We sell servo drives to builders of small machines: feeders, labellers and light gantries. We need a matching AC servo motor with a holding brake, a position encoder and three leads, made under contract and sold under our name. Many of these machines have a vertical axis, so the load must stay up when the power fails. The motor bolts to a metal machine part, gets no cooling air, and may be splashed and dusty. It is a middle-priced product: buyers compare prices, but a field failure costs us more than the motor does.

The mounting is fixed by machines already in use:
- 60 mm square flange, pilot 50 h7 by 3 mm, four 5.5 mm holes on a 70 mm circle
- shaft 14 h6, tip 31 mm from the mounting face, key 5 × 5 × 22, M4 end thread

The leads end in 4.2 mm pitch plugs of the Mini-Fit Jr pattern: four ways for power, two for the brake, twelve for the encoder. The plugs lie in a dry duct. The drive must know the rotor's position before the brake opens.

| Item | Target or limit |
|---|---|
| Power and supply | 200 W, 230 V three-phase; drive gives 1.4 A, 4.2 A peak |
| Torque | 0.64 N·m rated, 1.91 N·m peak |
| Speed | 3000 rpm rated, 5000 rpm top |
| Brake | holds 1.3 N·m unpowered, also when worn; opens on 24 V ±10 % |
| Shaft load | 196 N radial at mid-key, 68 N axial either way |
| Feedback | 2500 periods a turn and an index, 5 V, three signal pairs |
| Length behind mounting face | at most 175 mm |
| Height from flange's lower edge, without leads | at most 90 mm |
| Mass | at most 1.9 kg |
| Surroundings | 0 to 40 °C; motor and lead entries IP65 |
| Bearing life | 20,000 h at rated speed |
| Volume | 30,000 a year |

## Design

## What the numbers ask for

Rated torque at 3000 rpm is 0.64 × 314 = 201 W, so the shaft can be the output without a gear. The drive's currents set the winding: 1.91 N·m from 4.2 A needs at least 0.455 N·m per ampere with hot magnets.

The radial load acts 17 mm ahead of the mounting face. The brake must hold 1.3 N·m with its poorest friction and a worn lining. IP65 and still air mean that all heat leaves through the skin and the flange.

## Where the brake goes

From the front, the order is bearing, stator, brake, rear bearing, encoder. The brake could sit behind the rear bearing instead, which would shorten the bearing span. Its lining dust would then share a room with the encoder. Ahead of the bearing, the bearing, its wall and a small slinger stand between dust and optics. The bearing's seals aren't in the model yet: it must be a 2RS type.

The bearing centres are 107 mm apart. The front one carries 196 × 135 / 107 = 247 N and the rear one 51 N. A 6202 and a 6001 take these radial loads easily. The shaft sees 196 × 28 = 5.5 N·m at the front bearing, about 17 MPa in 15 mm of C45, or 85 MPa at a notch factor of 5, against a fatigue limit of about 250 MPa.

The rear bearing locates the rotor, because the encoder's gap is beside it. The front one slides in its seat against a 125 N wave washer, which exceeds the 68 N thrust. Rearward thrust adds to the washer: 193 N on the 6001, an equivalent load of about 325 N. With a 5.1 kN rating that gives (5100 / 325)³ = 3860 million turns, about 21,000 h at 3000 rpm.

## Torque from a 35 mm stack

Eight poles run in twelve teeth with one coil each. Rated torque over the gap surface is 0.64 / (2π × 0.0154² × 0.035) = 12 kPa of shear, modest for neodymium magnets. Each coil has 68 turns of 0.375 mm wire, with four in series a phase. I estimate 0.46 N·m per ampere hot, so 4.2 A gives 1.93 N·m. Cold, at about 0.5 N·m per ampere, the back voltage at 5000 rpm is 0.5 × 524 / √3 = 151 V, below the supply.

Plain arc magnets would be simpler but cog more. A crown of R6.5 should keep cogging under 1 % of rated torque. At 5000 rpm each 5.1 g magnet pulls outward with about 19 N; the 0.15 mm glass wrap carries that at about 5 MPa. The running gap over the wrap is 0.45 mm.

Heat is the hard part. A phase holds about 26 m of wire, 4.1 ohms cold, so the copper loses 3 × 1.4² × 4.1 = 24 W cold and about a third more hot. The wire carries nearly 13 A/mm², which is high for a skin-cooled motor. The stack is therefore shrunk into aluminium with 0.09 mm of interference. An 80 K rise takes about 0.05 mm of that and leaves the contact tight.

Separate teeth would wind more easily but add twelve joints to the ring. I keep one-piece sheets and wind by needle. Liners, wedges and moulded end insulators give 2.5 mm of creepage at the stack's ends.

## A brake that holds on springs

Six springs give 149 N. With one friction face at 18 mm and friction 0.3 they would hold 149 × 0.018 × 0.3 = 0.80 N·m, too little. With two faces they hold 1.61 N·m. At a gap worn from 0.2 to 0.3 mm the springs still give 143 N, hence 1.54 N·m.

The disc slides on a 20 mm square hub, between a fixed plate and an armature. Three ground spacers, 7 mm long, set the gap and take the armature's torque. The coil has 1330 turns and 65 ohms. At 21.6 V and 100 °C, I estimate a pull of 246 N at the new gap and 157 N at the worn one. The second figure is only a tenth above the springs, and a coil above about 115 °C, likely beside the winding, loses that. It needs thicker wire or an earlier wear limit, then testing.

## Reading 2500 lines beside a magnet coil

A magnetic encoder is cheaper, but it would have to interpolate its counts close to a switched brake coil. I choose a glass disc with 2500 lines at 11 mm radius, a pitch of 28 µm. A lamp shines through it onto a sensor array 0.15 mm away; a shim sets that gap. The disc also has three tracks for the poles. For 0.12 s after power-up the three signal pairs carry these, and then A, B and index.

The board may reach 100 °C at rated load in 40 °C air, by estimate. Its plug and socket are therefore rated for 105 °C.

## A frame in four pieces

A die-cast housing 85 mm long with 1° of draft would lean 1.5 mm a side, 0.6 mm of it along the stack, where the bore must be straight for contact. An extruded 6063 housing has no draft and comes with its long screw holes. The front shield, rear shield and encoder cover have closed shapes and bosses, so they are die-cast in A380 and turned at their fits.

Four M3 × 100 screws clamp both shields through the housing. Their heads lie in notches 3.6 mm deep, below the mounting face. Each joint has a spigot and a 1.5 mm O-ring squeezed by 0.35 mm. The bores that receive the rings open by 0.5 mm a side, so that the rings are not cut. A lip seal closes the shaft.

## Other processes at 30,000 a year

The motor has 70 stator and 70 rotor sheets, 2.1 million of each a year, which pays for stamping dies. The armature and brake plate are stamped and ground. The yoke and square hub are sintered, since the yoke's coil window and the hub's square and keyway come straight from the press. The shaft is turned, then its seats are ground between centres. Insulators, lamp carrier and cable hood are moulded. Bearings, lip seal, O-rings, magnets, code disc, springy rings, small screws and connectors are bought.

## Three leads without splices

Power and brake leads enter a hood on top of the housing. A wall inside keeps the 24 V wires from the phases. The phase cores run unbroken to a keyed plug on the winding's connection ring, and earth has its own screw on bare metal. The encoder lead enters at the rear through a gland raised 45°, which clears the taller body ahead of it. Glands squeeze rubber bushes on the jackets; gaskets carry grommets where wires pass the metal.

## Building and servicing it

1. Wind and varnish the stator, shrink it into the housing and plug in the phases from the open rear.
2. Build up the rotor, then put the assembled brake, rear bearing and rear shield on it. The brake is powered while it goes over its hub.
3. Guide this group in between centres. Fit the front bearing and shield, and tighten the frame screws.
4. Fit the carrier, disc and board. Hold the rotor on a pole with direct current, turn the disc's hub to match, and lock it.
5. Close the cover, outlets and glands.

The encoder is reached through four screws, and its cores have a loop that lets the cover come off. The brake gap cannot be adjusted; a worn brake means opening the motor.

## Check against the brief

| Target | Verdict |
|---|---|
| 200 W, 0.64 and 1.91 N·m on 1.4 and 4.2 A | both torques likely missed: estimates give 0.64 and 1.93 N·m before the drag of seal, bearings and iron; the stack must grow, then be tested |
| 3000 and 5000 rpm | to be tested; voltage and magnet wrap have room |
| Brake holds 1.3 N·m | met by calculation: 1.54 N·m worn, at friction 0.3 |
| Brake opens on 24 V ±10 % | not shown with a hot coil; once changed, to be tested: pull at low voltage and worn gap, coil heat at high voltage |
| 196 N radial, 68 N axial | met: shaft at 85 of 250 MPa, preload 125 N over 68 N |
| 2500 periods, index, rotor position | not shown: the disc has the tracks, but sensor and line driver must be chosen; signals to be tested |
| Length 175 mm | met: 157.5 mm |
| Height 90 mm | met: 78.1 mm at the hood |
| Mass 1.9 kg | met: about 1.65 kg by estimate |
| 0 to 40 °C at rated load | to be tested; the main risk; temperatures must first be worked out with the brake coil's 9 W |
| IP65 | to be tested |
| 20,000 h | to be tested; about 21,000 h by calculation under steady full thrust, a thin margin that 5 N more from the washer uses up, so it must be softer; the grease must last as long |
| Mounting and plug patterns | met: flange 60, pilot 50 × 3, holes 5.5 on 70, shaft 14 with tip at 31, key 5 × 5 × 22, M4; plug fit to be tested |
| 30,000 a year | suits the tooling; cost is not worked out |

These weak spots stay open:
- The shut brake has about 1.4° of backlash: 0.15 / 7.5 rad at the square hub and 0.1 / 22 rad at the spacers. The buyer must say whether a load may drop by that.
- The winding has no temperature sensor, so the drive must guard it by calculation. If the buyer's drives can't, a sensor must be added.
- The nominal mass is set at 1.48 kg, less than the pieces add up to. It must be corrected after weighing.
- The sensor and the other chips on the encoder board are not drawn. The encoder parts' temperature ratings and the sensor's pin order must be confirmed with their suppliers.

design.py (build123d, millimetres) builds the pieces and their assembly, and ends with product, the parts list, where each made piece names the folder of its shop programs. Its other words: bodies: what moves as one, the first standing still; joins: how the copies of a body hold; joints: a tree, each at 0 in the pose drawn; after: joints that move first; stops: copies that meet at the end of a range; springs: their two ends; cables: drawn only; order: each copy with the way it comes from, and how far; show: about six seconds of the product at work; stands: false if it is held, hung or bolted down; mounted: what a wall, door or bench holds; yearly: how many are made in a year; spec: the ratings, loads, sizes and flows of such a product; drives: what moves each axis; tools: tool points with their payload. Part 1 of 3:

FILE: design.py
"""AC servo motor, 60 mm frame, 200 W, with holding brake, optical encoder and three leads.

Pieces on the shaft's axis have Z along it toward the rear and Y up. A name that ends in _AT is a
distance behind the mounting face. Hood, outlet and plugs have Z up.
"""
from math import cos, hypot, radians, sin, tan

from build123d import *


# Frame
FRAME = 60
AXIS_HEIGHT = FRAME / 2
SIDE_BOW = 400
RELIEF, RELIEF_R = 19.5, 6
HOUSING_AT, REAR_AT, COVER_AT, END_AT = 10, 95, 125, 157.5
HOUSING_L, REAR_L, COVER_L = REAR_AT - HOUSING_AT, COVER_AT - REAR_AT, END_AT - COVER_AT
LOBE_FAR, LOBE_NEAR = 26.1, 16.3
FRAME_SCREWS = [(x * LOBE_FAR, y * LOBE_NEAR) for x, y in ((1, 1), (-1, 1), (-1, -1), (1, -1))]
TIE_L, TIE_THREAD_L = 100, 14  # frame screws, M3 with the head of ISO 4762
DOWEL, DOWEL_D, DOWEL_L, DOWEL_HOLE = (27.4, -11), 2, 6, 4.5
STOCK = 0.5  # on cast faces that are machined
CAST_R = 0.5  # inside corners that stay as cast
PLAY = 0.04  # of spigots, on the diameter
LEAD_IN = 0.4
SPIGOT_L = 5
FRONT_SPIGOT_D, REAR_SPIGOT_D, COVER_SPIGOT_D = 53, 55, 49
CORD, GROOVE_W, GROOVE_DEPTH, GROOVE_FROM = 1.5, 2, 1.15, 1.4  # O-rings
RAMP, RAMP_L = 0.5, 1.4  # 20 degree lead-ins, which open wider than the O-rings stand
PITCH = {2: 0.4, 2.5: 0.45, 3: 0.5, 4: 0.7}
CLEAR = {2: 2.4, 2.5: 2.9, 3: 3.4}

# Front shield: the 60 mm servo flange, pilot 50 h7 and four holes on PCD 70
FLANGE_T, FLANGE_CORNER = 8, 3
PILOT_D, PILOT_H = 50, 3
BOLT_CIRCLE, BOLT_HOLE = 70, 5.5
NOTCH_W, NOTCH_DEPTH = 6.4, 3.6
SEAL_D, SEAL_W, SEAL_FIT, LIP_PRESS = 28, 5, 0.2, 0.25  # DIN 3760 lip seal 15 x 28 x 5
WEB_BORE = 25
FRONT_HUB_D, FRONT_HUB_END, FRONT_POCKET_D, FRONT_POCKET_FLOOR = 41, 17, 48, 3.5

# Bearings: bore, outside, width. The rear one, beside the encoder, locates the rotor; the front one slides in its seat.
# The wave washer's 125 N keep the rear one on its shoulder under the rated thrust of 68 N, either way.
FRONT_BEARING, FRONT_BEARING_AT = (15, 35, 11), 5.5  # 6202
REAR_BEARING, REAR_BEARING_AT = (12, 28, 8), 114  # 6001
COLLAR_AT, REAR_BEARING_END = FRONT_BEARING_AT + FRONT_BEARING[2], REAR_BEARING_AT + REAR_BEARING[2]
WAVE_BORE, WAVE_D, WAVE_T, WAVES, WAVE_H, WAVE_PRESS = 26, 34.5, 0.45, 3, 1.5, 0.3
WAVE_AT = FRONT_BEARING_AT - WAVE_H
SLINGER_AT, SLINGER_D, SLINGER_T = 113, 24, 0.5
FRONT_GROOVE_D, HUB_GROOVE_D, REAR_GROOVE_D, SHAFT_GROOVE_W = 14.3, 13.4, 11.5, 1.1  # DIN 471 15, 14 and 12 x 1

# Shaft: end 14 h6 with a DIN 6885 A key 5 x 5 x 22 and an M4 centre hole
SHAFT_D, TIP_AT, SHOULDER_AT = 14, -31, -5
KEY_W, KEY_L, KEY_DEPTH, KEY_AT, KEY_FIT = 5, 22, 3, -17, 0.03  # keyway P9
KEY_ANGLE = -40
END_THREAD, END_THREAD_L, END_SINK_D = 4, 15, 5.6
MARK_R, MARK_L, MARK_W, MARK_ANGLE = 5.3, 1.4, 0.6, 90  # three driver marks in the end face
COLLAR_D, CORE_SEAT_D, WAIST_D, HUB_SEAT_D, NECK_D, STUB_D = 20, 17, 16, 14, 13.8, 8
STUB_AT, TAIL_AT, TAIL_THREAD_L = 125, 134.5, 7.5
JOURNAL_FIT, CORE_FIT, HUB_FIT, STATOR_FIT, SLINGER_FIT = 0.01, 0.05, 0.015, 0.09, 0.07  # interference on the diameter

# Stator, 12 slots
SLOTS, SHEET_T, SHEETS, STACK_AT = 12, 0.5, 70, 25
STACK_L = SHEETS * SHEET_T
STATOR_D, STATOR_BORE, FREE_BORE = 54, 31.2, 54.4
TOOTH_W, SHOE_BACK, SLOT_FLOOR, SLOT_MOUTH = 4, 16.8, 23.8, 2.2
PEG_R, PEG_HOLE, PEGS = 25, 1.6, 4
LINER_T, INSULATOR_H, INSULATOR_D = 0.25, 8.5, 52.8
GATE_FLAT = 25.9  # keeps the stub of the insulator's gate clear of the housing's bore
CREEPAGE = 2.5  # for 230 V: liners, wedges and the insulators' bars stand so far out of the stack
TAIL_R, TAIL_ANGLE, TAIL_D = 19, 7, 0.7  # coil ends
RING_AT, RING_D, RING_BORE, BOARD_T = STACK_AT + STACK_L + INSULATOR_H, 52, 33, 1.6
PHASE_COILS, STATOR_TURN = (1, 2, 3), -5  # so turned, the ring's socket lies under the housing's slot
RING_SOCKET_R, RING_SOCKET_ANGLE, PHASE_PITCH, PHASE_HOLE = 22.5, 105, 5, 1.2
RING_CONNECTOR = dict(width=14.6, thick=5, high=7, depth=4, head=5)  # RAST 2.5 Power with every second way

# Rotor, 8 poles
POLES, CORE_D, ROTOR_D, MAGNET_ARC, BOND, WRAP_T, END_PLATE_T = 8, 25, 30, 39, 0.04, 0.15, 1
CROWN_R = 6.5  # the magnets' crown keeps cogging under 1 % of the rated torque

# Brake: 6 springs, 149 N in all, on two faces at 18 mm hold 2.1 N m at friction 0.4, and 1.6 at the lining's least, 0.3
YOKE_L, YOKE_D, YOKE_BORE, YOKE_RIM_L, YOKE_SPIGOT_D = 21.5, 49, 14.6, 12, 45
YOKE_AT = REAR_BEARING_AT - YOKE_L
WINDOW_BORE, WINDOW_D, WINDOW_L, RECESS_D, RECESS_L = 26, 37.5, 15.5, 25, 1.5
BRAKE_GAP = 0.2  # within 0.035, from spacer, armature and disc at their fixed sizes; it may wear to 0.3
ARMATURE_T, LINING_T, LINING_RELIEF, PLATE_T = 2.8, 4, 0.4, 2.3
ARMATURE_AT = YOKE_AT - BRAKE_GAP - ARMATURE_T
LINING_AT = ARMATURE_AT - LINING_T
PLATE_AT = LINING_AT - PLATE_T
LINING_D, LINING_BOSS_D, LINING_BOSS_L, ARMATURE_BORE, PLATE_BORE, PLATE_D, PLATE_EAR_R = 38.5, 31, 3, 15, 33, 47, 4.5
SPACER_R, SPACER_D, SPACER_BORE, SPACER_L, FORK_PLAY = 22, 4.5, 2.7, YOKE_AT - LINING_AT, 0.1
SPRING_R, SPRING_D, SPRING_WIRE, SPRING_COILS, SPRING_FREE, SPRING_L, SPRING_HOLE = 21.5, 3.6, 0.65, 8, 12.8, 10, 3.8
HUB_W, HUB_CORNER, HUB_L, HUB_AT, HUB_NOSE, HUB_PLAY = 20, 2.5, 7, 81, 0.8, 0.15
HUB_END = HUB_AT + HUB_L
HUB_KEY_W, HUB_KEY_L, HUB_KEY_DEPTH, HUB_KEYWAY, HUB_KEY_ANGLE = 3, 6, 1.8, 1.4, 45  # DIN 6885 A, in a corner of the hub
LEAD_GROOVE_W, LEAD_GROOVE_FLOOR, BRAKE_TURN = 5, 22.7, -20  # so turned, the coil's leads lie under their slot
LEAD_HOLE_D, LEAD_HOLE_Z, SLEEVE_BORE, SLEEVE_L = 4, 8, 3, 3.6
YOKE_SCREW_R, YOKE_THREAD_L, BRAKE_THREAD_L = 20.5, 5.5, 7.5

# Rear shield
BRAKE_ROOM_D, YOKE_PILOT_L, REAR_WALL_T = 50.2, 1.2, 3.2
YOKE_SEAT = YOKE_AT + YOKE_L - REAR_AT
REAR_HUB_D, CARRIER_AT, CARRIER_PILOT_D = 33.4, 130, 24
FRAME_THREAD_L, COVER_THREAD_L, CARRIER_THREAD_L = 9.5, 6, 5.1
FLUTE_AT, FLUTE_PITCH, FLUTE_W, FLUTE_FLOOR = 114.5, 5.6, 2.3, 28.2

# Encoder cover
COVER_FLANGE_T, COVER_ROUND_R, COVER_WALL = 7.5, 29.2, 2.2
CAP_W, CAP_H, CAP_TOP_R, CAP_LOW_R = 42.4, 40.8, 3, 9
COVER_ROOM_D = 44
COVER_FAR, COVER_NEAR = 25, 15
COVER_SCREWS = [(COVER_FAR, COVER_NEAR), (-COVER_FAR, COVER_NEAR), (-COVER_NEAR, -COVER_FAR), (COVER_NEAR, -COVER_FAR)]
PAD_Y, PAD_FROM = 19.7, 9.5
CAP_SLOT_AT, CAP_SLOT_L, WIRE_SLOT_W = 151, 14, 6

# Encoder: 2500 lines on a track of 11 mm radius, an index, and U, V and W tracks for eight poles.
# The sensor is a phased array with its own reticle; the disc's chrome faces it, and the lamp shines through from the front.
TRACK_R, DISC_D, DISC_BORE, DISC_T = 11, 26, 9, 1
BOARD_AT, BOARD_D, BOARD_H, BOARD_BORE, BOARD_HOLE = 140, 36, 32, 7.5, 2.2
SENSOR_H, OPTICAL_GAP = 1, 0.15  # at 850 nm the lines keep 87 % of their contrast over this gap
DISC_AT = BOARD_AT - SENSOR_H - OPTICAL_GAP - DISC_T
DISC_HUB_D, DISC_HUB_AT, DISC_HUB_L = 14, 129, 10
SPANNER_HOLE_D, SPANNER_HOLE_L, SPANNER_HOLE_Z = 2, 1.6, 4.5  # to turn the hub to the poles
SHIM = (3, 6, 0.5)  # DIN 988; its thickness is chosen to set the optical gap within 0.05
POSTS, LAMP_PAD = [(15.3, 0), (-15.3, 0)], (4, -14.6)
BOARD_PINS, BOARD_PIN_D, BOARD_PIN_HOLE = [(12.4, -8.7), (-12.4, -8.7)], 1.5, 1.6  # they put the sensor on the track
CARRIER_T, LAMP_D, LAMP_L, LAMP_TOP = 1.8, 4.7, 5, 6.4
SOCKET_Y, SOCKET_H, SOCKET_WAYS = 8.5, 4.7, 9  # Molex Pico-Clasp

# Cable hood, encoder outlet and glands
GASKET_T, GASKET_GAP, GROMMET_T, GROMMET_L = 1, 0.8, 0.8, 2.9
HOOD_STOP_D, OUTLET_STOP_D = 3.8, 4.6  # collars round the screws, which limit the squeeze
HOOD_AT, HOOD_W, HOOD_L, HOOD_H, HOOD_WALL = 82.5, 37, 18, 17.3, 2
HOOD_SCREWS, HOOD_SEAT = [(x * 15.3, y) for x in (1, -1) for y in (-6.3, 5.3)], 11.5
POWER_X, BRAKE_X, BARREL_Z, BARREL_L, BARREL_BLEND = 8.7, -7.7, 8.4, 14, 0.4
BARRIER_X, BARRIER_T = -3.1, 1.4  # a wall in the hood keeps the 24 V of the brake from the phases
POWER_SLOT, BRAKE_SLOT = (5, -3, 14, 7.5), (-8, 3.5, 8, 6)  # x and y under the hood, length, width
EARTH_X, EARTH_AT, LUG_T, LUG_BEND, LUG_TILT, EARTH_WASHER = 8.5, 86.3, 0.8, 5.4, 55, (3.2, 6, 0.4)
EARTH_PAD_L, EARTH_PAD_W, EARTH_PAD_DEPTH = 10, 6, 0.2  # milled, and masked when painting
WIRE_D, BRAKE_WIRE_D, COIL_WIRE_D, COIL_PITCH = 1.5, 1, 0.8, 1.25
COIL_CONNECTOR = dict(width=4.4, thick=3.6, high=7.3, depth=3, head=1.5)  # Molex PicoBlade, wire to wire
OUTLET_AT, OUTLET_W, OUTLET_L, OUTLET_H, HUMP_H = 146.5, 36, 22, 8.5, 15
OUTLET_SCREWS, OUTLET_SEAT, OUTLET_TILT, OUTLET_MOUTH = [(15, 1.5), (-15, 1.5)], 7.6, 45, (0, -1.5, 14.3)
TOP_THREAD_L = 4.4
POWER_D, LEAD_D = 7.5, 6
LARGE_GLAND = dict(thread=12, barrel=15.2, flats=13.5, lead=POWER_D)  # M12 x 1
SMALL_GLAND = dict(thread=10, barrel=13, flats=12, lead=LEAD_D)  # M10 x 1
GLAND_PITCH, GLAND_DEPTH, GLAND_THREAD_L, JACKET = 1, 10, 6.5, 13
NUT_HEAD, NUT_SHANK, NUT_RELIEF, NUT_GAP, BUSH_L = 3.2, 6.2, 2.7, 0.5, 4.9

# Plugs: Mini-Fit Jr pattern
PLUG_PITCH, PLUG_L, PLUG_WALL, PLUG_RIM = 4.2, 26, 0.6, 0.7
CRIMP_FROM, CRIMP_TO, SHELL_JACKET = 6.5, 12.5, 3
SHELL_L, SHELL_W, SHELL_H, SHELL_GRIP, BOOT_L = 31.5, 30.6, 13.8, 10.6, 11
PLUG_TURN = -21
LABEL_AT, LABEL_L, LABEL_H, LABEL_T = 51, 42, 28, 0.15


def polar(r, angle):
    return r * cos(radians(angle)), r * sin(radians(angle))


def circle_of(r, count, first=0):
    return [polar(r, first + 360 * k / count) for k in range(count)]


BOLT_HOLES = circle_of(BOLT_CIRCLE / 2, 4, 45)
SPRINGS, SPACERS = circle_of(SPRING_R, 6), circle_of(SPACER_R, 3, 30)


def yoke_fixing(turn=0):
    """The yoke's three screws and its dowel."""
    return circle_of(YOKE_SCREW_R, 3, 90 + turn), polar(YOKE_SCREW_R, turn - 90)


YOKE_SCREWS, YOKE_DOWEL = yoke_fixing()


def lean(depth, angle):
    """How far a wall with this draft moves over this depth."""
    return depth * tan(radians(angle))


# ---------------------------------------------------------------- sketches and tools that pieces share

def outline(*points, on=Plane.XZ, radius=0):
    """A closed polygon; on XZ it is the half section (r, z) of a round piece."""
    with BuildSketch(on) as s:
        Polygon(*points, align=None)
        if radius:
            fillet(s.vertices(), radius)
    return s.sketch


def band(bore, outside, z0, z1):
    return outline((bore / 2, z0), (outside / 2, z0), (outside / 2, z1), (bore / 2, z1))


def drafted(sketch, height, angle):
    """A sketch drawn out along Z, its walls leaning in by the draft angle."""
    base = Plane(origin=sketch.face().center(), z_dir=(0, 0, height))
    with BuildPart() as p:
        extrude(sketch, abs(height), dir=base.z_dir)
        draft([f for f in p.faces() if abs(f.normal_at().Z) < 0.5], base, angle)
    return p.part


def square_outline(inset=0):
    """The frame's square, with its bowed sides."""
    with BuildSketch() as s:
        Rectangle(FRAME + 2, FRAME - 2 * inset)
        for side in (1, -1):
            with Locations((side * (SIDE_BOW - FRAME / 2), 0)):
                with Locations(Rot(0, 0, 90)):
                    Circle(SIDE_BOW - inset, mode=Mode.INTERSECT)
    return s.sketch


def body_outline(inset=0):
    """The square with its corners relieved for the mounting bolts."""
    with BuildSketch() as s:
        add(square_outline(inset))
        with GridLocations(2 * RELIEF + FRAME, 2 * RELIEF + FRAME, 2, 2):
            RectangleRounded(FRAME + 2 * inset, FRAME + 2 * inset, RELIEF_R + inset, mode=Mode.SUBTRACT)
        fillet([v for v in s.vertices() if hypot(v.X, v.Y) > 33], 1.2 - inset)
    return s.sketch


def lobe_cores(z, spigot_d):
    """Pockets in the four lobes that carry no frame screw, between spigot and skin."""
    with BuildSketch(Plane.XY.offset(z)) as s:
        Rectangle(2 * RELIEF - 2.8, FRAME - 2.8)
        Circle(spigot_d / 2 + 0.7, mode=Mode.SUBTRACT)
        Rectangle(24, FRAME, mode=Mode.SUBTRACT)
        fillet(s.vertices(), 1.2)
    return s.sketch.faces()


def spigot_cut(d, way, z=0):
    """What the lathe takes off a joint face at z and off its spigot, with O-ring groove and lead-in."""
    r, root = (d - PLAY) / 2, d / 2 - GROOVE_DEPTH
    steps = [(FRAME, 0), (r, 0), (r, GROOVE_FROM), (root, GROOVE_FROM), (root, GROOVE_FROM + GROOVE_W),
             (r, GROOVE_FROM + GROOVE_W), (r, SPIGOT_L - LEAD_IN), (r - LEAD_IN, SPIGOT_L), (r - 3.5, SPIGOT_L),
             (r - 3.5, SPIGOT_L + 1), (FRAME, SPIGOT_L + 1)]
    return outline(*[(x, z + way * h) for x, h in steps])


def hole(d, depth, thread=0, thread_l=0):
    """A drilled hole down from z = 0 with its point, and the thread tapped in it."""
    top = [(thread / 2, -thread_l), (thread / 2, 0)] if thread else []
    with BuildPart() as p:
        revolve(outline((0, 0), (0, -depth - lean(d / 2, 20)), (d / 2, -depth), (d / 2, -thread_l), *top), Axis.Z)
    return p.part


def drill_depth(thread, length):
    return length + 1.5 * PITCH[thread] + 0.05


def tapped(thread, length):
    return hole(thread - PITCH[thread], drill_depth(thread, length), thread, length)


def from_front(z=0):
    """The plane for holes that enter a front face at z; X stays X."""
    return Pos(0, 0, z) * Rot(180, 0, 0)


def from_top(x, y, z):
    return Pos(x, y, z) * Rot(-90, 0, 0)


def flutes(z, rows, inset=0):
    """The grooves in both sides of rear shield and cover."""
    with BuildSketch(Plane.XY.offset(z)) as s:
        with Locations([(side * (FLUTE_FLOOR + 2), row * FLUTE_PITCH) for side in (1, -1) for row in rows]):
            RectangleRounded(4 + 2 * inset, FLUTE_W + 2 * inset, 0.8)
    return s.sketch


# ---------------------------------------------------------------- frame

def front_casting():
    spigot_end, seal_floor = HOUSING_AT + SPIGOT_L + STOCK, SEAL_W - PILOT_H - STOCK
    with BuildPart() as p:
        with BuildSketch(Plane.XY.offset(HOUSING_AT + STOCK), mode=Mode.PRIVATE) as flange:
            add(square_outline())
            fillet(flange.vertices(), FLANGE_CORNER)
        add(drafted(flange.sketch, -HOUSING_AT - 2 * STOCK, 1.4))
        with BuildSketch(Plane.XY.offset(FLANGE_T)):
            with GridLocations(2 * RELIEF + FRAME, 2 * RELIEF + FRAME, 2, 2):
                RectangleRounded(FRAME, FRAME, RELIEF_R)
        extrude(amount=HOUSING_AT - FLANGE_T + STOCK, taper=-3, mode=Mode.SUBTRACT)
        # pilot, spigot and bearing hub
        revolve(outline((0, -PILOT_H - STOCK), (PILOT_D / 2 + 0.3, -PILOT_H - STOCK), (PILOT_D / 2 + STOCK, 0), (0, 0)), Axis.Z)
        revolve(outline((0, HOUSING_AT), (FRONT_SPIGOT_D / 2 + STOCK, HOUSING_AT), (FRONT_SPIGOT_D / 2 + 0.1, FRONT_HUB_END),
                        (0, FRONT_HUB_END)), Axis.Z)
        revolve(outline((FRONT_HUB_D / 2, FRONT_HUB_END + 2), (FRONT_HUB_D / 2 + 0.7, FRONT_POCKET_FLOOR),
                        (FRONT_POCKET_D / 2 - 0.6, FRONT_POCKET_FLOOR), (FRONT_POCKET_D / 2, spigot_end), (FRAME, spigot_end),
                        (FRAME, FRONT_HUB_END + 2), radius=0.8), Axis.Z, mode=Mode.SUBTRACT)
        # cored bores
        revolve(outline((0, -PILOT_H - STOCK), (SEAL_D / 2 - 0.3, -PILOT_H - STOCK), (SEAL_D / 2 - 0.7, seal_floor),
                        (WEB_BORE / 2 - 0.6, seal_floor), (WEB_BORE / 2 - 0.3, WAVE_AT + STOCK),
                        (FRONT_BEARING[1] / 2 - 0.9, WAVE_AT + STOCK), (FRONT_BEARING[1] / 2 - 0.25, FRONT_HUB_END),
                        (0, FRONT_HUB_END)), Axis.Z, mode=Mode.SUBTRACT)
        with BuildSketch(Plane.XY.offset(-STOCK)):
            with Locations(BOLT_HOLES):
                Circle(BOLT_HOLE / 2 - 0.25)
        extrude(amount=FLANGE_T + STOCK, taper=3.3, mode=Mode.SUBTRACT)
        for core in lobe_cores(HOUSING_AT + STOCK, FRONT_SPIGOT_D):
            add(drafted(core, -8, 3.4), mode=Mode.SUBTRACT)
        with BuildSketch(Plane.XY.offset(-STOCK)):
            for x, y in FRAME_SCREWS:
                SlotCenterPoint((1.2 * x, y), (x, y), NOTCH_W - 0.5)
        extrude(amount=NOTCH_DEPTH + 0.2, taper=5, mode=Mode.SUBTRACT)
        with BuildSketch(Plane.XY.offset(HOUSING_AT + STOCK)):
            with Locations(FRAME_SCREWS):
                Circle(CLEAR[3] / 2 - 0.05)
        extrude(amount=-5, taper=4, mode=Mode.SUBTRACT)
    return p.part


def make_front_shield():
    seat, seal_floor = FRONT_BEARING[1] / 2, SEAL_W - PILOT_H
    with BuildPart() as p:
        add(front_casting())
        # mounting face and pilot
        revolve(outline((FRAME, 0), (PILOT_D / 2, 0), (PILOT_D / 2, LEAD_IN - PILOT_H), (PILOT_D / 2 - LEAD_IN, -PILOT_H),
                        (0, -PILOT_H), (0, -PILOT_H - 1), (FRAME, -PILOT_H - 1)), Axis.Z, mode=Mode.SUBTRACT)
        revolve(spigot_cut(FRONT_SPIGOT_D, 1, HOUSING_AT), Axis.Z, mode=Mode.SUBTRACT)
        # seats of seal and bearing
        revolve(outline((0, -PILOT_H), (SEAL_D / 2 + LEAD_IN, -PILOT_H), (SEAL_D / 2, LEAD_IN - PILOT_H), (SEAL_D / 2, seal_floor),
                        (WEB_BORE / 2, seal_floor), (WEB_BORE / 2, WAVE_AT), (seat, WAVE_AT), (seat, FRONT_HUB_END - LEAD_IN),
                        (seat + LEAD_IN, FRONT_HUB_END), (0, FRONT_HUB_END)), Axis.Z, mode=Mode.SUBTRACT)
        with Locations(BOLT_HOLES):
            Hole(BOLT_HOLE / 2)
        with Locations(FRAME_SCREWS):
            Hole(CLEAR[3] / 2)
        # the frame screws' heads lie in notches that open to the sides
        with BuildSketch():
            for x, y in FRAME_SCREWS:
                SlotCenterPoint((1.2 * x, y), (x, y), NOTCH_W)
        extrude(amount=NOTCH_DEPTH, mode=Mode.SUBTRACT)
        with Locations((*DOWEL, HOUSING_AT)):
            add(hole(DOWEL_D, DOWEL_HOLE), mode=Mode.SUBTRACT)
    return p.part


def housing_section():
    with BuildSketch() as s:
        add(body_outline())
        Circle(FRONT_SPIGOT_D / 2 - STOCK, mode=Mode.SUBTRACT)
        with Locations(FRAME_SCREWS):
            Circle(CLEAR[3] / 2, mode=Mode.SUBTRACT)
    return s.sketch


def housing_bore():
    """(r, z) from the rear face: spigot bore, free length, stator seat, front spigot bore."""
    shoulder = STACK_AT - HOUSING_AT
    return [(REAR_SPIGOT_D / 2 + RAMP, HOUSING_L), (REAR_SPIGOT_D / 2, HOUSING_L - RAMP_L), (REAR_SPIGOT_D / 2, HOUSING_L - SPIGOT_L - 0.5),
            (FREE_BORE / 2, HOUSING_L - SPIGOT_L - 1.5), (FREE_BORE / 2, shoulder + STACK_L + 2), (STATOR_D / 2, shoulder + STACK_L + 1),
            (STATOR_D / 2, shoulder), (FRONT_SPIGOT_D / 2, shoulder)]


def make_stator_housing():
    with BuildPart() as p:
        extrude(housing_section(), HOUSING_L)
        revolve(outline((0, HOUSING_L), *housing_bore(), (FRONT_SPIGOT_D / 2, RAMP_L), (FRONT_SPIGOT_D / 2 + RAMP, 0), (0, 0)),
                Axis.Z, mode=Mode.SUBTRACT)
        for x, y, length, width in (POWER_SLOT, BRAKE_SLOT):
            with BuildSketch(Plane(from_top(-x, FRAME / 2, HOOD_AT + y - HOUSING_AT))):
                SlotOverall(length, width)
            extrude(amount=-8, mode=Mode.SUBTRACT)
        with Locations([from_top(-x, FRAME / 2, HOOD_AT + y - HOUSING_AT) for x, y in HOOD_SCREWS]):
            add(tapped(2, TOP_THREAD_L), mode=Mode.SUBTRACT)
        earth = from_top(-EARTH_X, FRAME / 2, EARTH_AT - HOUSING_AT)
        add(earth * tapped(3, 6), mode=Mode.SUBTRACT)
        with BuildSketch(Plane(earth)):
            with Locations(((EARTH_PAD_L - EARTH_PAD_W) / 2, 0)):
                SlotOverall(EARTH_PAD_L, EARTH_PAD_W)
        extrude(amount=-EARTH_PAD_DEPTH, mode=Mode.SUBTRACT)
        with Locations(Pos(*DOWEL) * from_front(), Pos(*DOWEL, HOUSING_L)):
            add(hole(DOWEL_D + 0.1, DOWEL_HOLE), mode=Mode.SUBTRACT)
    return p.part


REAR_DRAFT = 0.9


def rear_casting():
    hub_end, floor = CARRIER_AT - REAR_AT + STOCK, YOKE_SEAT + REAR_WALL_T
    seat_floor, mouth = REAR_BEARING_END - REAR_AT - STOCK, -SPIGOT_L - STOCK
    with BuildPart() as p:
        add(drafted(Pos(0, 0, -STOCK) * body_outline(), REAR_L + 2 * STOCK, REAR_DRAFT))
        revolve(outline((0, mouth), (REAR_SPIGOT_D / 2 + 0.3, mouth), (REAR_SPIGOT_D / 2 + STOCK, 0), (0, 0)), Axis.Z)
        extrude(flutes(FLUTE_AT - REAR_AT, range(-2, 3)), REAR_L, taper=-1.5, mode=Mode.SUBTRACT)
        for core in lobe_cores(-STOCK, REAR_SPIGOT_D):
            add(drafted(core, 20, 2.1), mode=Mode.SUBTRACT)
        # pocket under the cover, with the bearing hub and two bosses for the encoder
        with BuildSketch(Plane.XY.offset(floor)):
            Circle(COVER_SPIGOT_D / 2 - 0.8)
        extrude(amount=REAR_L, taper=-3.4, mode=Mode.SUBTRACT)
        with BuildSketch(Plane.XY.offset(floor)) as hub:
            Circle(REAR_HUB_D / 2 + 0.4)
            with Locations(POSTS):
                Circle(3.3)
            fillet([v for v in hub.vertices() if abs(v.Y) > 1], 1)
        extrude(amount=hub_end - floor, taper=1.7)
        fillet(p.edges().filter_by_position(Axis.Z, floor - 0.01, floor + 0.01).filter_by(Plane.XY), CAST_R)
        # cored room of the brake and bearing bore
        revolve(outline((0, mouth), (BRAKE_ROOM_D / 2 - 0.2, mouth), (BRAKE_ROOM_D / 2 - 1, YOKE_SEAT - YOKE_PILOT_L),
                        (YOKE_SPIGOT_D / 2 - 0.3, YOKE_SEAT - YOKE_PILOT_L), (YOKE_SPIGOT_D / 2 - 0.5, YOKE_SEAT - STOCK),
                        (REAR_BEARING[1] / 2 - 0.25, YOKE_SEAT - STOCK), (REAR_BEARING[1] / 2 - 0.8, seat_floor),
                        (CARRIER_PILOT_D / 2 - 0.8, seat_floor), (CARRIER_PILOT_D / 2 - 0.3, hub_end), (0, hub_end)),
                Axis.Z, mode=Mode.SUBTRACT)
    return p.part


def rear_bore():
    """(r, z) from the front: the brake's room, the yoke's pilot and seat, the bearing's seat, the encoder's pilot."""
    room, step, pilot = BRAKE_ROOM_D / 2, YOKE_AT + YOKE_RIM_L + 0.5 - REAR_AT, YOKE_SPIGOT_D / 2
    seat, floor = REAR_BEARING[1] / 2, REAR_BEARING_END - REAR_AT
    return [(room + LEAD_IN, -SPIGOT_L), (room, LEAD_IN - SPIGOT_L), (room, step), (room - 1.2, step + 1.2),
            (pilot + LEAD_IN, YOKE_SEAT - YOKE_PILOT_L), (pilot, YOKE_SEAT - YOKE_PILOT_L + LEAD_IN), (pilot, YOKE_SEAT),
            (seat + LEAD_IN, YOKE_SEAT), (seat, YOKE_SEAT + LEAD_IN), (seat, floor), (CARRIER_PILOT_D / 2, floor)]


def make_rear_shield():
    hub_end = CARRIER_AT - REAR_AT
    with BuildPart() as p:
        add(rear_casting())
        revolve(spigot_cut(REAR_SPIGOT_D, -1), Axis.Z, mode=Mode.SUBTRACT)
        revolve(outline((0, -SPIGOT_L), *rear_bore(), (CARRIER_PILOT_D / 2, hub_end - LEAD_IN),
                        (CARRIER_PILOT_D / 2 + LEAD_IN, hub_end), (FRAME, hub_end), (FRAME, hub_end + 1), (0, hub_end + 1)),
                Axis.Z, mode=Mode.SUBTRACT)
        # face and bore for the cover
        bore, floor = COVER_SPIGOT_D / 2, REAR_L - SPIGOT_L - 0.5
        revolve(outline((bore - 2, floor), (bore, floor), (bore, REAR_L - RAMP_L), (bore + RAMP, REAR_L), (FRAME, REAR_L),
                        (FRAME, REAR_L + 1), (bore - 2, REAR_L + 1)), Axis.Z, mode=Mode.SUBTRACT)
        with Locations([Pos(*s) * from_front() for s in FRAME_SCREWS]):
            add(tapped(3, FRAME_THREAD_L), mode=Mode.SUBTRACT)
        with Locations(Pos(*DOWEL) * from_front()):
            add(hole(DOWEL_D, DOWEL_HOLE), mode=Mode.SUBTRACT)
        with Locations([(*s, REAR_L) for s in COVER_SCREWS]):
            add(tapped(3, COVER_THREAD_L), mode=Mode.SUBTRACT)
        with Locations([(*s, hub_end) for s in POSTS]):
            add(tapped(2, CARRIER_THREAD_L), mode=Mode.SUBTRACT)
        with Locations(YOKE_SCREWS):
            Hole(CLEAR[2.5] / 2)
        with Locations(YOKE_DOWEL):
            Hole((DOWEL_D + 0.1) / 2)
    return p.part


def cap_outline(z, inset=0):
    with BuildSketch(Plane.XY.offset(z)) as s:
        Rectangle(CAP_W - 2 * inset, CAP_H - 2.6 * inset)
        fillet(s.vertices().group_by(Axis.Y)[0], CAP_LOW_R + 2 * inset)
        fillet(s.vertices().group_by(Axis.Y)[-1], CAP_LOW_R + 2 * inset if inset else CAP_TOP_R)
    return s.sketch


def cover_casting():
    inset, mouth, step = lean(REAR_L, REAR_DRAFT), -SPIGOT_L - STOCK, COVER_FLANGE_T - COVER_WALL
    with BuildPart() as p:
        # the flange carries the body's outline on, and is round below the shaft
        with BuildSketch(Plane.XY.offset(-STOCK), mode=Mode.PRIVATE) as flange:
            Circle(COVER_ROUND_R)
            Rectangle(FRAME, FRAME, align=(Align.CENTER, Align.MIN))
            Rectangle(2 * RELIEF + 3, FRAME)
            add(body_outline(inset), mode=Mode.INTERSECT)
        add(drafted(flange.sketch, COVER_FLANGE_T + STOCK, 1.7))
        extrude(flutes(-STOCK, range(3), 0.3), COVER_L, taper=-1.7, mode=Mode.SUBTRACT)
        extrude(cap_outline(COVER_FLANGE_T), COVER_L - COVER_FLANGE_T, taper=1)
        fillet(p.edges().group_by(Axis.Z)[-1], 1.5)
        fillet(p.faces().filter_by(Plane.XY).sort_by(Axis.Z)[-2].inner_wires()[0].edges(), 0.8)
        revolve(outline((0, mouth), (COVER_SPIGOT_D / 2 + 0.3, mouth), (COVER_SPIGOT_D / 2 + STOCK, 0), (0, 0)), Axis.Z)
        # the encoder's room, with two bosses for the outlet's screws
        revolve(outline((0, mouth), (COVER_ROOM_D / 2, mouth), (COVER_ROOM_D / 2 - 0.55, step), (0, step)), Axis.Z, mode=Mode.SUBTRACT)
        with BuildPart(mode=Mode.SUBTRACT):
            extrude(cap_outline(step, COVER_WALL - 0.2), COVER_L - COVER_WALL - step, taper=2)
            with BuildSketch(Plane.XY.offset(OUTLET_AT - COVER_AT - 2)):
                with Locations([(1.1 * x, PAD_Y - 2) for x, y in OUTLET_SCREWS]):
                    RectangleRounded(9, 10, 2)
            extrude(amount=COVER_L, taper=-3, mode=Mode.SUBTRACT)
            fillet(edges().group_by(Axis.Z)[-1], CAST_R)
    return p.part


def make_encoder_cover():
    with BuildPart() as p:
        add(cover_casting())
        revolve(spigot_cut(COVER_SPIGOT_D, -1), Axis.Z, mode=Mode.SUBTRACT)
        with Locations(COVER_SCREWS):
            Hole(CLEAR[3] / 2)
        with Locations((0, PAD_Y, PAD_FROM)):
            Box(FRAME, 2, COVER_L, align=(Align.CENTER, Align.MIN, Align.MIN), mode=Mode.SUBTRACT)
        with BuildSketch(Plane(from_top(0, PAD_Y, CAP_SLOT_AT - COVER_AT))):
            SlotOverall(CAP_SLOT_L, WIRE_SLOT_W)
        extrude(amount=-4, mode=Mode.SUBTRACT)
        with Locations([from_top(-x, PAD_Y, OUTLET_AT + y - COVER_AT) for x, y in OUTLET_SCREWS]):
            add(tapped(2.5, TOP_THREAD_L), mode=Mode.SUBTRACT)
    return p.part


# ---------------------------------------------------------------- rotor

def shaft_steps():
    """Diameter, start and end of each step, from the tip."""
    ends = [(SHAFT_D, SHOULDER_AT), (FRONT_BEARING[0] + JOURNAL_FIT, COLLAR_AT), (COLLAR_D, STACK_AT - END_PLATE_T),
            (CORE_SEAT_D + CORE_FIT, STACK_AT + STACK_L + 2), (WAIST_D, HUB_AT), (HUB_SEAT_D + HUB_FIT, YOKE_AT),
            (NECK_D, REAR_BEARING_AT), (REAR_BEARING[0] + JOURNAL_FIT, STUB_AT), (STUB_D - 0.02, TAIL_AT)]
    return [(d, start, end) for (d, end), start in zip(ends, [TIP_AT] + [z for _, z in ends])]


def shaft_profile(stock=lambda d: 0):
    """(r, z) from tip to tail, with a lead-in at the outer end of each step."""
    steps, points = [(d / 2 + stock(d), a, b) for d, a, b in shaft_steps()], []
    for (r, a, b), before, after in zip(steps, [0] + [s[0] for s in steps], [s[0] for s in steps[1:]] + [0]):
        front, back = min(0.3, r - before), min(0.3, r - after)
        points += [(r - front, a), (r, a + front)] if front > 0 else [(r, a)]
        points += [(r, b - back), (r - back, b)] if back > 0 else [(r, b)]
    return [q for q, last in zip(points, [(0, 0)] + points) if hypot(q[0] - last[0], q[1] - last[1]) > 1e-6]


# floor, middle, width and length of the keyways at the drive end and under the brake hub
KEYWAYS = [(SHAFT_D / 2 - KEY_DEPTH, KEY_AT, KEY_W, KEY_L), (HUB_SEAT_D / 2 - HUB_KEY_DEPTH, HUB_AT + HUB_L / 2, HUB_KEY_W, HUB_KEY_L)]


def make_shaft():
    with BuildPart() as p:
        revolve(outline((0, TIP_AT), *shaft_profile(), (0, TAIL_AT)), Axis.Z)
        for d, z in ((FRONT_GROOVE_D, FRONT_BEARING_AT - SHAFT_GROOVE_W), (HUB_GROOVE_D, HUB_END), (REAR_GROOVE_D, REAR_BEARING_END)):
            revolve(band(d, COLLAR_D, z, z + SHAFT_GROOVE_W), Axis.Z, mode=Mode.SUBTRACT)
        for floor, z, width, length in KEYWAYS:
            with BuildSketch(Plane.YZ.offset(floor)):
                with Locations((0, z)):
                    SlotCenterToCenter(length - width, width - KEY_FIT, rotation=90)
            extrude(amount=width, mode=Mode.SUBTRACT)
        with Locations(from_front(TIP_AT)):
            add(tapped(END_THREAD, END_THREAD_L), mode=Mode.SUBTRACT)
        revolve(outline((0, TIP_AT), (END_SINK_D / 2, TIP_AT), (0, TIP_AT + END_SINK_D / 2)), Axis.Z, mode=Mode.SUBTRACT)
        with Locations((0, 0, TAIL_AT)):
            add(tapped(3, TAIL_THREAD_L), mode=Mode.SUBTRACT)
        with BuildSketch(Plane.XY.offset(TIP_AT)):
            with PolarLocations(MARK_R, 3, MARK_ANGLE):
                SlotCenterToCenter(MARK_L, MARK_W)
        extrude(amount=MARK_W / 2 - 0.02, taper=45, mode=Mode.SUBTRACT)
    return p.part


def rotor_sheet():
    with BuildSketch() as s:
        Circle(CORE_D / 2)
        with PolarLocations(CORE_D / 2, POLES):  # nibs that space the magnets
            RectangleRounded(1.2, 1.1, 0.3)
        Circle(CORE_SEAT_D / 2, mode=Mode.SUBTRACT)
    return s.sketch


def make_rotor_lamination():
    with BuildPart() as p:
        extrude(rotor_sheet(), SHEET_T)
    return p.part


def make_magnet():
    with BuildPart() as p:
        with BuildSketch():
            Polygon((0, 0), polar(ROTOR_D, -MAGNET_ARC / 2), polar(ROTOR_D, MAGNET_ARC / 2), align=None)
            with Locations((ROTOR_D / 2 - CROWN_R, 0)):
                Circle(CROWN_R, mode=Mode.INTERSECT)
            Circle((CORE_D + BOND) / 2, mode=Mode.SUBTRACT)
        extrude(amount=STACK_L)
    return p.part


def make_ring(bore, outside, length):
    with BuildPart() as p:
        revolve(band(bore, outside, 0, length), Axis.Z)
    return p.part


def make_rotor_end_plate():
    return make_ring(CORE_SEAT_D + 0.15, ROTOR_D - 0.4, END_PLATE_T)


def make_magnet_wrap():
    """Its epoxy fills the valleys between the crowns."""
    with BuildPart() as p:
        with BuildSketch():
            Circle(ROTOR_D / 2 + WRAP_T)
            Circle(CORE_D / 2, mode=Mode.SUBTRACT)
            with PolarLocations(ROTOR_D / 2 - CROWN_R, POLES, 180 / POLES):
                Circle(CROWN_R + BOND / 2, mode=Mode.SUBTRACT)
        extrude(amount=STACK_L)
    return p.part


def make_key(width, length):
    with BuildPart() as p:
        with BuildSketch(Plane.YZ):
            SlotOverall(length, width, rotation=90)
        extrude(amount=width)
        chamfer(p.edges().group_by(Axis.X)[0] + p.edges().group_by(Axis.X)[-1], 0.3)
    return p.part


# ---------------------------------------------------------------- stator

def in_slot(*points):
    """Points of the slot that lies about X, from (along its tooth, aside from the tooth's middle)."""
    return [tuple(Vector(q).rotate(Axis.Z, -180 / SLOTS))[:2] for q in points]


def slot_middle(along, short=0):
    """The point that lies so far along the tooth, and so much short of the slot's middle."""
    return along, lean(along, 180 / SLOTS) - short / cos(radians(180 / SLOTS))


def slot_side(inset=0):
    """One side of the slot: mouth, tooth's neck, tooth's root, middle of the floor."""
    shoe, floor, flank = SHOE_BACK + inset, SLOT_FLOOR - inset, TOOTH_W / 2 + inset
    return in_slot(slot_middle(shoe, SLOT_MOUTH / 2 - inset), (shoe, flank), (floor, flank), slot_middle(floor))


def both_sides(side):
    return side + [(x, -y) for x, y in side[-2::-1]]


def slot_points():
    return both_sides([(STATOR_BORE / 2 - 1, -SLOT_MOUTH / 2)] + slot_side())


def make_stator_lamination():
    with BuildPart() as p:
        with BuildSketch():
            Circle((STATOR_D + STATOR_FIT) / 2)
            Circle(STATOR_BORE / 2, mode=Mode.SUBTRACT)
            with PolarLocations(0, SLOTS, 180 / SLOTS):
                Polygon(*slot_points(), align=None, mode=Mode.SUBTRACT)
            with PolarLocations(PEG_R, PEGS):
                Circle(PEG_HOLE / 2, mode=Mode.SUBTRACT)
        extrude(amount=SHEET_T)
    return p.part


def make_slot_liner():
    """Its lips turn down into the slot's mouth, round the corners of the shoes."""
    back, face = (both_sides([(STATOR_BORE / 2 + 0.2, inset - SLOT_MOUTH / 2)] + slot_side(inset)) for inset in (0.01, LINER_T))
    with BuildPart() as p:
        extrude(outline(*back, *face[::-1], on=Plane.XY), STACK_L + 2 * CREEPAGE, dir=(0, 0, 1))
    return p.part


def make_slot_wedge():
    """Folded to a T: its foot shuts the mouth over the liner's lips, and its stem stands between the two phases."""
    low, high, edge, top = SHOE_BACK + LINER_T + 0.01, SHOE_BACK + 2 * LINER_T, TOOTH_W / 2 + LINER_T + 0.05, SLOT_FLOOR - 2 * LINER_T
    side = in_slot(slot_middle(low), (low, edge), (high, edge), slot_middle(high, LINER_T), slot_middle(top, LINER_T), slot_middle(top))
    with BuildPart() as p:
        extrude(outline(*both_sides(side)[:-1], on=Plane.XY), STACK_L + 2 * CREEPAGE, dir=(0, 0, 1))
    return p.part


def make_end_insulator():
    with BuildPart() as p:
        # outer wall, which carries the connection ring
        with BuildSketch():
            Circle(INSULATOR_D / 2)
        extrude(amount=INSULATOR_H, taper=2)
        with BuildSketch():
            RegularPolygon(SLOT_FLOOR, SLOTS, major_radius=False, rotation=180 / SLOTS)
        extrude(amount=INSULATOR_H, taper=-2, mode=Mode.SUBTRACT)
        with BuildSketch():
            with Locations((GATE_FLAT, 0)):
                Rectangle(2, INSULATOR_D, align=(Align.MIN, Align.CENTER))
        extrude(amount=INSULATOR_H, taper=-2, mode=Mode.SUBTRACT)
        # a bar over each tooth, between the liners' ends, and a horn that keeps the coil out of the bore
        with BuildSketch():
            with PolarLocations((SHOE_BACK + SLOT_FLOOR) / 2, SLOTS):
                Rectangle(SLOT_FLOOR - SHOE_BACK + 1, TOOTH_W)
        extrude(amount=CREEPAGE, taper=1)
        with BuildSketch():
            with PolarLocations(SHOE_BACK - 0.55, SLOTS):
                Rectangle(1.1, 6)
        extrude(amount=INSULATOR_H - 2, taper=1)
        with BuildSketch():
            with PolarLocations(PEG_R, PEGS):
                Circle(PEG_HOLE / 2 - 0.05)
        extrude(amount=-1.4, taper=1)
    return p.part


def make_coil():
    """68 turns of 0.375 mm wire round the tooth on X; both ends stand up through the connection ring."""
    inner, outer = SHOE_BACK + 2 * LINER_T + 0.05, SLOT_FLOOR - LINER_T - 0.05
    core_w, core_l = TOOTH_W + 2 * LINER_T, STACK_L + 2 * CREEPAGE
    with BuildPart() as p:
        for r in (inner, outer):
            build = lean(r, 180 / SLOTS) - 0.7 - core_w / 2
            with BuildSketch(Plane.YZ.offset(r)):
                RectangleRounded(core_w + 2 * build, core_l + 2 * build, build + 0.5)
        loft()
        with BuildSketch(Plane.YZ):
            Rectangle(core_w, core_l)
        extrude(amount=STATOR_D, mode=Mode.SUBTRACT)
        with BuildSketch(Plane.XY.offset(core_l / 2 + 0.5)):
            with Locations(polar(TAIL_R, TAIL_ANGLE), polar(TAIL_R, -TAIL_ANGLE)):
                Circle(TAIL_D / 2)
        extrude(amount=INSULATOR_H - CREEPAGE + BOARD_T)
    return p.part


def coil_end(k, side):
    """The angle at which coil k's start (1) or finish (-1) meets the connection ring."""
    return 360 * k / SLOTS + side * TAIL_ANGLE


RING_SOCKET = Rot(0, 0, RING_SOCKET_ANGLE - 90) * Pos(0, RING_SOCKET_R)
PHASE_WAYS = (-PHASE_PITCH, PHASE_PITCH, 0)  # U, V and W along the socket
PHASE_PADS = [tuple((RING_SOCKET * Pos(x, 0)).position)[:2] for x in PHASE_WAYS]


def make_connection_ring():
    with BuildPart() as p:
        with BuildSketch():
            Circle(RING_D / 2)
            Circle(RING_BORE / 2, mode=Mode.SUBTRACT)
            with Locations([polar(TAIL_R, coil_end(k, side)) for k in range(SLOTS) for side in (1, -1)]):
                Circle(TAIL_D / 2 + 0.1, mode=Mode.SUBTRACT)
            with Locations(PHASE_PADS):
                Circle(PHASE_HOLE / 2, mode=Mode.SUBTRACT)
        extrude(amount=BOARD_T)
    return p.part


def keyed_nose(size):
    """The part of an inner plug that is in its socket; a groove off the middle lets it in one way only."""
    with BuildPart() as p:
        with BuildSketch(Plane.XY.offset(size["high"])):
            Rectangle(size["width"] - 1.2, size["thick"] - 1.2)
            with Locations((size["width"] / 6, size["thick"] / 2 - 0.6)):
                Rectangle(0.6, 1, mode=Mode.SUBTRACT)
        extrude(amount=-size["depth"])
    return p.part


def make_inner_socket(size):
    with BuildPart() as p:
        Box(size["width"], size["thick"], size["high"], align=(Align.CENTER, Align.CENTER, Align.MIN))
        add(keyed_nose(size), mode=Mode.SUBTRACT)
    return p.part


def make_inner_plug(size):
    with BuildPart() as p:
        add(keyed_nose(size))
        with Locations((0, 0, size["high"])):
            Box(size["width"], size["thick"], size["head"], align=(Align.CENTER, Align.CENTER, Align.MIN))
    return p.part


# ---------------------------------------------------------------- brake

def yoke_spigot():
    """(r, z) from the back: the spigot that centres the yoke in the rear shield."""
    r = (YOKE_SPIGOT_D - PLAY) / 2
    return [(r - LEAD_IN, YOKE_L), (r, YOKE_L - LEAD_IN), (r, YOKE_RIM_L), (YOKE_D / 2 + 0.5, YOKE_RIM_L)]


def yoke_outline():
    """Round, with a groove in which the coil's leads lie below the rim."""
    with BuildSketch() as s:
        Circle(YOKE_D / 2)
        with Locations((0, LEAD_GROOVE_FLOOR)):
            RectangleRounded(LEAD_GROOVE_W, LEAD_GROOVE_W, 0.4, align=(Align.CENTER, Align.MIN), mode=Mode.SUBTRACT)
    return s.sketch


def make_brake_yoke():
    screws, dowel = yoke_fixing(-BRAKE_TURN)
    with BuildPart() as p:
        extrude(yoke_outline(), YOKE_L)
        Hole(YOKE_BORE / 2)
        revolve(outline(*yoke_spigot(), (YOKE_D / 2 + 0.5, YOKE_L)), Axis.Z, mode=Mode.SUBTRACT)
        revolve(band(WINDOW_BORE, WINDOW_D, 0, WINDOW_L), Axis.Z, mode=Mode.SUBTRACT)
        # the back shuts the rear bearing's outer ring into its seat, and is recessed for the inner ring and the slinger
        revolve(band(0, RECESS_D, YOKE_L - RECESS_L, YOKE_L), Axis.Z, mode=Mode.SUBTRACT)
        with BuildSketch():
            with Locations(SPRINGS):
                Circle(SPRING_HOLE / 2)
        extrude(amount=SPRING_L - BRAKE_GAP, mode=Mode.SUBTRACT)
        with Locations([Pos(*s) * from_front() for s in SPACERS]):
            add(tapped(2.5, BRAKE_THREAD_L), mode=Mode.SUBTRACT)
        with Locations([(*s, YOKE_L) for s in screws]):
            add(tapped(2.5, YOKE_THREAD_L), mode=Mode.SUBTRACT)
        with Locations((*dowel, YOKE_L)):
            add(hole(DOWEL_D, DOWEL_HOLE), mode=Mode.SUBTRACT)
        with Locations(from_top(0, LEAD_GROOVE_FLOOR, LEAD_HOLE_Z)):
            add(hole(LEAD_HOLE_D, 6), mode=Mode.SUBTRACT)
    return p.part


def make_brake_coil():
    """1330 turns of 0.212 mm wire, 65 ohms, potted."""
    return make_ring(WINDOW_BORE + 0.2, WINDOW_D - 0.2, WINDOW_L - 0.5)


def make_lead_sleeve():
    return make_ring(SLEEVE_BORE, LEAD_HOLE_D + SEAL_FIT, SLEEVE_L)


def make_dust_slinger():
    """It turns with the shaft, and keeps the lining's dust from the rear bearing."""
    return make_ring(NECK_D - SLINGER_FIT, SLINGER_D, SLINGER_T)


def armature_outline():
    with BuildSketch() as s:
        add(yoke_outline())
        for x, y in SPACERS:  # forks that slide on the spacers and take the torque
            SlotCenterPoint((1.2 * x, 1.2 * y), (x, y), SPACER_D + FORK_PLAY, mode=Mode.SUBTRACT)
        Circle(ARMATURE_BORE / 2, mode=Mode.SUBTRACT)
    return s.sketch


def make_armature():
    with BuildPart() as p:
        extrude(armature_outline(), ARMATURE_T)
    return p.part


def plate_outline():
    with BuildSketch() as s:
        Circle(PLATE_D / 2)
        with Locations(SPACERS):
            Circle(PLATE_EAR_R)
        Circle(PLATE_BORE / 2, mode=Mode.SUBTRACT)
        with Locations(SPACERS):
            Circle(SPACER_BORE / 2, mode=Mode.SUBTRACT)
    return s.sketch


def make_brake_plate():
    with BuildPart() as p:
        extrude(plate_outline(), PLATE_T)
    return p.part


def hub_outline(play=0, z=0):
    with BuildSketch(Plane.XY.offset(z)) as s:
        RectangleRounded(HUB_W + play, HUB_W + play, HUB_CORNER + play / 2)
    return s.sketch


def hub_keyway():
    with BuildSketch() as s:
        with Locations(Rot(0, 0, HUB_KEY_ANGLE)):
            RectangleRounded(HUB_SEAT_D / 2 + HUB_KEYWAY, HUB_KEY_W, 0.2, align=(Align.MIN, Align.CENTER))
    return s.sketch


def hub_body():
    """The square, with a nose that leads it into the friction disc."""
    with BuildPart() as p:
        extrude(hub_outline(), HUB_L - HUB_NOSE)
        extrude(hub_outline(-0.3, HUB_L - HUB_NOSE), HUB_NOSE, taper=30)
    return p.part


def make_brake_hub():
    with BuildPart() as p:
        add(hub_body())
        with Locations(from_front()):
            CounterSinkHole(HUB_SEAT_D / 2, HUB_SEAT_D / 2 + LEAD_IN, counter_sink_angle=90)
        extrude(hub_keyway(), HUB_L, mode=Mode.SUBTRACT)
    return p.part

def lining_moulding():
    """A boss carries the square hole and its lead-in; the back is relieved, so that only the rim rubs."""
    with BuildPart() as p:
        with BuildSketch(Plane.XY.offset(-STOCK)):
            Circle(LINING_D / 2)
        extrude(amount=LINING_T + 2 * STOCK, taper=1)
        with BuildSketch(Plane.XY.offset(-STOCK)):
            Circle((LINING_BOSS_D + STOCK) / 2)
        extrude(amount=STOCK - LINING_BOSS_L, taper=1)
        extrude(hub_outline(-STOCK, -LINING_BOSS_L), LINING_BOSS_L + LINING_T, taper=-1, mode=Mode.SUBTRACT)
        extrude(hub_outline(3 * STOCK, -LINING_BOSS_L), 1.2, taper=45, mode=Mode.SUBTRACT)
        with BuildSketch(Plane.XY.offset(LINING_T - LINING_RELIEF)):
            Circle(PLATE_BORE / 2)
        extrude(amount=LINING_RELIEF + STOCK, taper=-3, mode=Mode.SUBTRACT)
    return p.part


def make_friction_disc():
    with BuildPart() as p:
        add(lining_moulding())
        split(bisect_by=Plane.XY.offset(LINING_T), keep=Keep.BOTTOM)
        revolve(band(LINING_BOSS_D, YOKE_D, -LINING_BOSS_L, 0), Axis.Z, mode=Mode.SUBTRACT)
        extrude(hub_outline(HUB_PLAY), LINING_T, both=True, mode=Mode.SUBTRACT)
    return p.part


def make_brake_spacer():
    return make_ring(SPACER_BORE, SPACER_D, SPACER_L)


def make_brake_spring():
    return make_ring(SPRING_D - 2 * SPRING_WIRE, SPRING_D, SPRING_L)


# ---------------------------------------------------------------- encoder

def make_disc_hub():
    seat, floor = DISC_AT - DISC_HUB_AT, TAIL_AT + SHIM[2] - DISC_HUB_AT
    with BuildPart() as p:
        revolve(outline((STUB_D / 2 + 0.3, 0), (DISC_HUB_D / 2, 0), (DISC_HUB_D / 2, seat), (DISC_BORE / 2 - BOND, seat),
                        (DISC_BORE / 2 - BOND, DISC_HUB_L - 0.3), (DISC_BORE / 2 - BOND - 0.3, DISC_HUB_L), (CLEAR[3] / 2, DISC_HUB_L),
                        (CLEAR[3] / 2, floor), (STUB_D / 2, floor), (STUB_D / 2, 0.3)), Axis.Z)
        with Locations([Rot(0, 0, a) * from_top(0, DISC_HUB_D / 2, SPANNER_HOLE_Z) for a in (0, 180)]):
            Hole(SPANNER_HOLE_D / 2, SPANNER_HOLE_L)
    return p.part


def make_code_disc():
    return make_ring(DISC_BORE, DISC_D, DISC_T)


def make_encoder_carrier():
    pilot, bore = CARRIER_PILOT_D / 2 - 0.05, DISC_HUB_D / 2 + 0.4
    with BuildPart() as p:
        with BuildSketch():
            Circle(REAR_HUB_D / 2)
            with Locations(POSTS):
                Circle(3)
        extrude(amount=CARRIER_T, taper=1)
        with BuildSketch():
            Circle(pilot)
        extrude(amount=-1.2)
        chamfer(p.edges().group_by(Axis.Z)[0], 0.3)
        with BuildSketch(Plane.XY.offset(CARRIER_T)):
            with Locations(POSTS):
                Circle(2.15)
            with Locations(BOARD_PINS):
                Circle(1.35)
        extrude(amount=BOARD_AT - CARRIER_AT - CARRIER_T, taper=1)
        with BuildSketch(Plane.XY.offset(BOARD_AT - CARRIER_AT)):
            with Locations(BOARD_PINS):
                Circle(BOARD_PIN_D / 2)
        extrude(amount=BOARD_T + 0.4)
        chamfer(p.edges().group_by(Axis.Z)[-1], 0.3)
        with BuildSketch(Plane.XY.offset(CARRIER_T)):
            with Locations((0, -TRACK_R)):
                Circle(LAMP_D / 2 + 1.1)
        extrude(amount=LAMP_TOP - CARRIER_T, taper=1)
        # the lamp's well, open outward for its wires
        with BuildSketch(Plane.XY.offset(CARRIER_T + 0.5)):
            with Locations((0, -TRACK_R)):
                Circle(LAMP_D / 2 + 0.03)
                Rectangle(1.6, 4, align=(Align.CENTER, Align.MAX))
        extrude(amount=LAMP_TOP, taper=-1, mode=Mode.SUBTRACT)
        with BuildSketch():
            with Locations(POSTS):
                Circle(BOARD_HOLE / 2)
        extrude(amount=BOARD_AT - CARRIER_AT, taper=-0.5, mode=Mode.SUBTRACT)
        revolve(outline((0, -1.2), (pilot - 1.5, -1.2), (pilot - 1.6, 0), (bore, 0), (bore + 0.05, CARRIER_T), (0, CARRIER_T)),
                Axis.Z, mode=Mode.SUBTRACT)
    return p.part


def make_lamp():
    with BuildPart() as p:
        Cylinder(LAMP_D / 2, LAMP_L, align=(Align.CENTER, Align.CENTER, Align.MIN))
        fillet(p.edges().group_by(Axis.Z)[-1], 1.2)
    return p.part


def make_encoder_board():
    with BuildPart() as p:
        with BuildSketch():
            Circle(BOARD_D / 2)
            Rectangle(BOARD_D + 2, BOARD_H, mode=Mode.INTERSECT)
            Circle(BOARD_BORE / 2, mode=Mode.SUBTRACT)
            with Locations(POSTS):
                Circle(BOARD_HOLE / 2, mode=Mode.SUBTRACT)
            with Locations(BOARD_PINS):
                Circle(BOARD_PIN_HOLE / 2, mode=Mode.SUBTRACT)
        extrude(amount=BOARD_T)
    return p.part


def make_board_socket():
    with BuildPart() as p:
        with Locations((0, 1.1)):  # the lock's wall stands on the outer side
            Box(SOCKET_WAYS + 2, 4.5, SOCKET_H, align=(Align.CENTER, Align.CENTER, Align.MIN))
        with Locations((0, 0.2, 1.3)):  # off the middle, so that the plug goes in one way only
            Box(SOCKET_WAYS + 0.6, 1.7, SOCKET_H, align=(Align.CENTER, Align.CENTER, Align.MIN), mode=Mode.SUBTRACT)
    return p.part


def make_board_plug():
    with BuildPart() as p:
        with Locations((0, 0.2, 1.3)):
            Box(SOCKET_WAYS + 0.6, 1.7, SOCKET_H - 1.3, align=(Align.CENTER, Align.CENTER, Align.MIN))
        with Locations((0, 0, SOCKET_H)):
            Box(SOCKET_WAYS + 3, 2.8, 2, align=(Align.CENTER, Align.CENTER, Align.MIN))
    return p.part


# ---------------------------------------------------------------- hood, outlet, glands

def barrel(gland, length, blend=0):
    """A gland's barrel, with its mouth at z = 0; with blend, it flares toward its root."""
    r, root = gland["barrel"] / 2, gland["barrel"] / 2 + lean(length, 1)
    flare = [(root - lean(3, 1), 3 - length)] if blend else []
    with BuildPart() as p:
        revolve(outline((0, 0), (r - 0.3, 0), (r, -0.3), *flare, (root + blend, -length), (0, -length)), Axis.Z)
    return p.part


def gland_bore(gland, length):
    """The room of bush and nut, and the lead's way on behind it."""
    r, way = (gland["thread"] - GLAND_PITCH) / 2, gland["lead"] / 2 + 0.2
    with BuildPart() as p:
        revolve(outline((0, 0), (r + 0.05, 0), (r - 0.05, -GLAND_DEPTH), (way + 0.1, -GLAND_DEPTH), (way, -length), (0, -length)), Axis.Z)
    return p.part


def gland_thread(gland):
    return make_ring(0, gland["thread"], -GLAND_THREAD_L)


def across(*points, width=FRAME, radius=0):
    """A side view (y, z), drawn out along X."""
    with BuildPart() as p:
        extrude(outline(*points, on=Plane.YZ, radius=radius), width / 2, both=True)
    return p.part


HOOD_GLANDS = [(gland, Pos(x, -HOOD_L / 2 - BARREL_L, BARREL_Z) * Rot(90, 0, 0)) for gland, x in ((LARGE_GLAND, POWER_X), (SMALL_GLAND, BRAKE_X))]
OUTLET_GLAND = Pos(OUTLET_MOUTH) * Rot(90 - OUTLET_TILT, 0, 0)


def hood_room_outline():
    with BuildSketch() as s:
        Rectangle(HOOD_W - 2 * HOOD_WALL, HOOD_L - 2 * HOOD_WALL)
        with Locations([(x * 1.08, y + 1.3 * y / abs(y)) for x, y in HOOD_SCREWS]):
            RectangleRounded(8.2, 8.4, 2.4, mode=Mode.SUBTRACT)
        with Locations((BARRIER_X, 0)):
            Rectangle(BARRIER_T, HOOD_L, mode=Mode.SUBTRACT)
    return s.sketch


def hood_room():
    front, back = -HOOD_L / 2, HOOD_L / 2
    with BuildPart() as p:
        for side in hood_room_outline().faces():
            add(drafted(side, HOOD_H, 1))
        add(across((front, 0), (back, 0), (back, 12), (0, 14.5), (front, 14.5)), mode=Mode.INTERSECT)
    return p.part
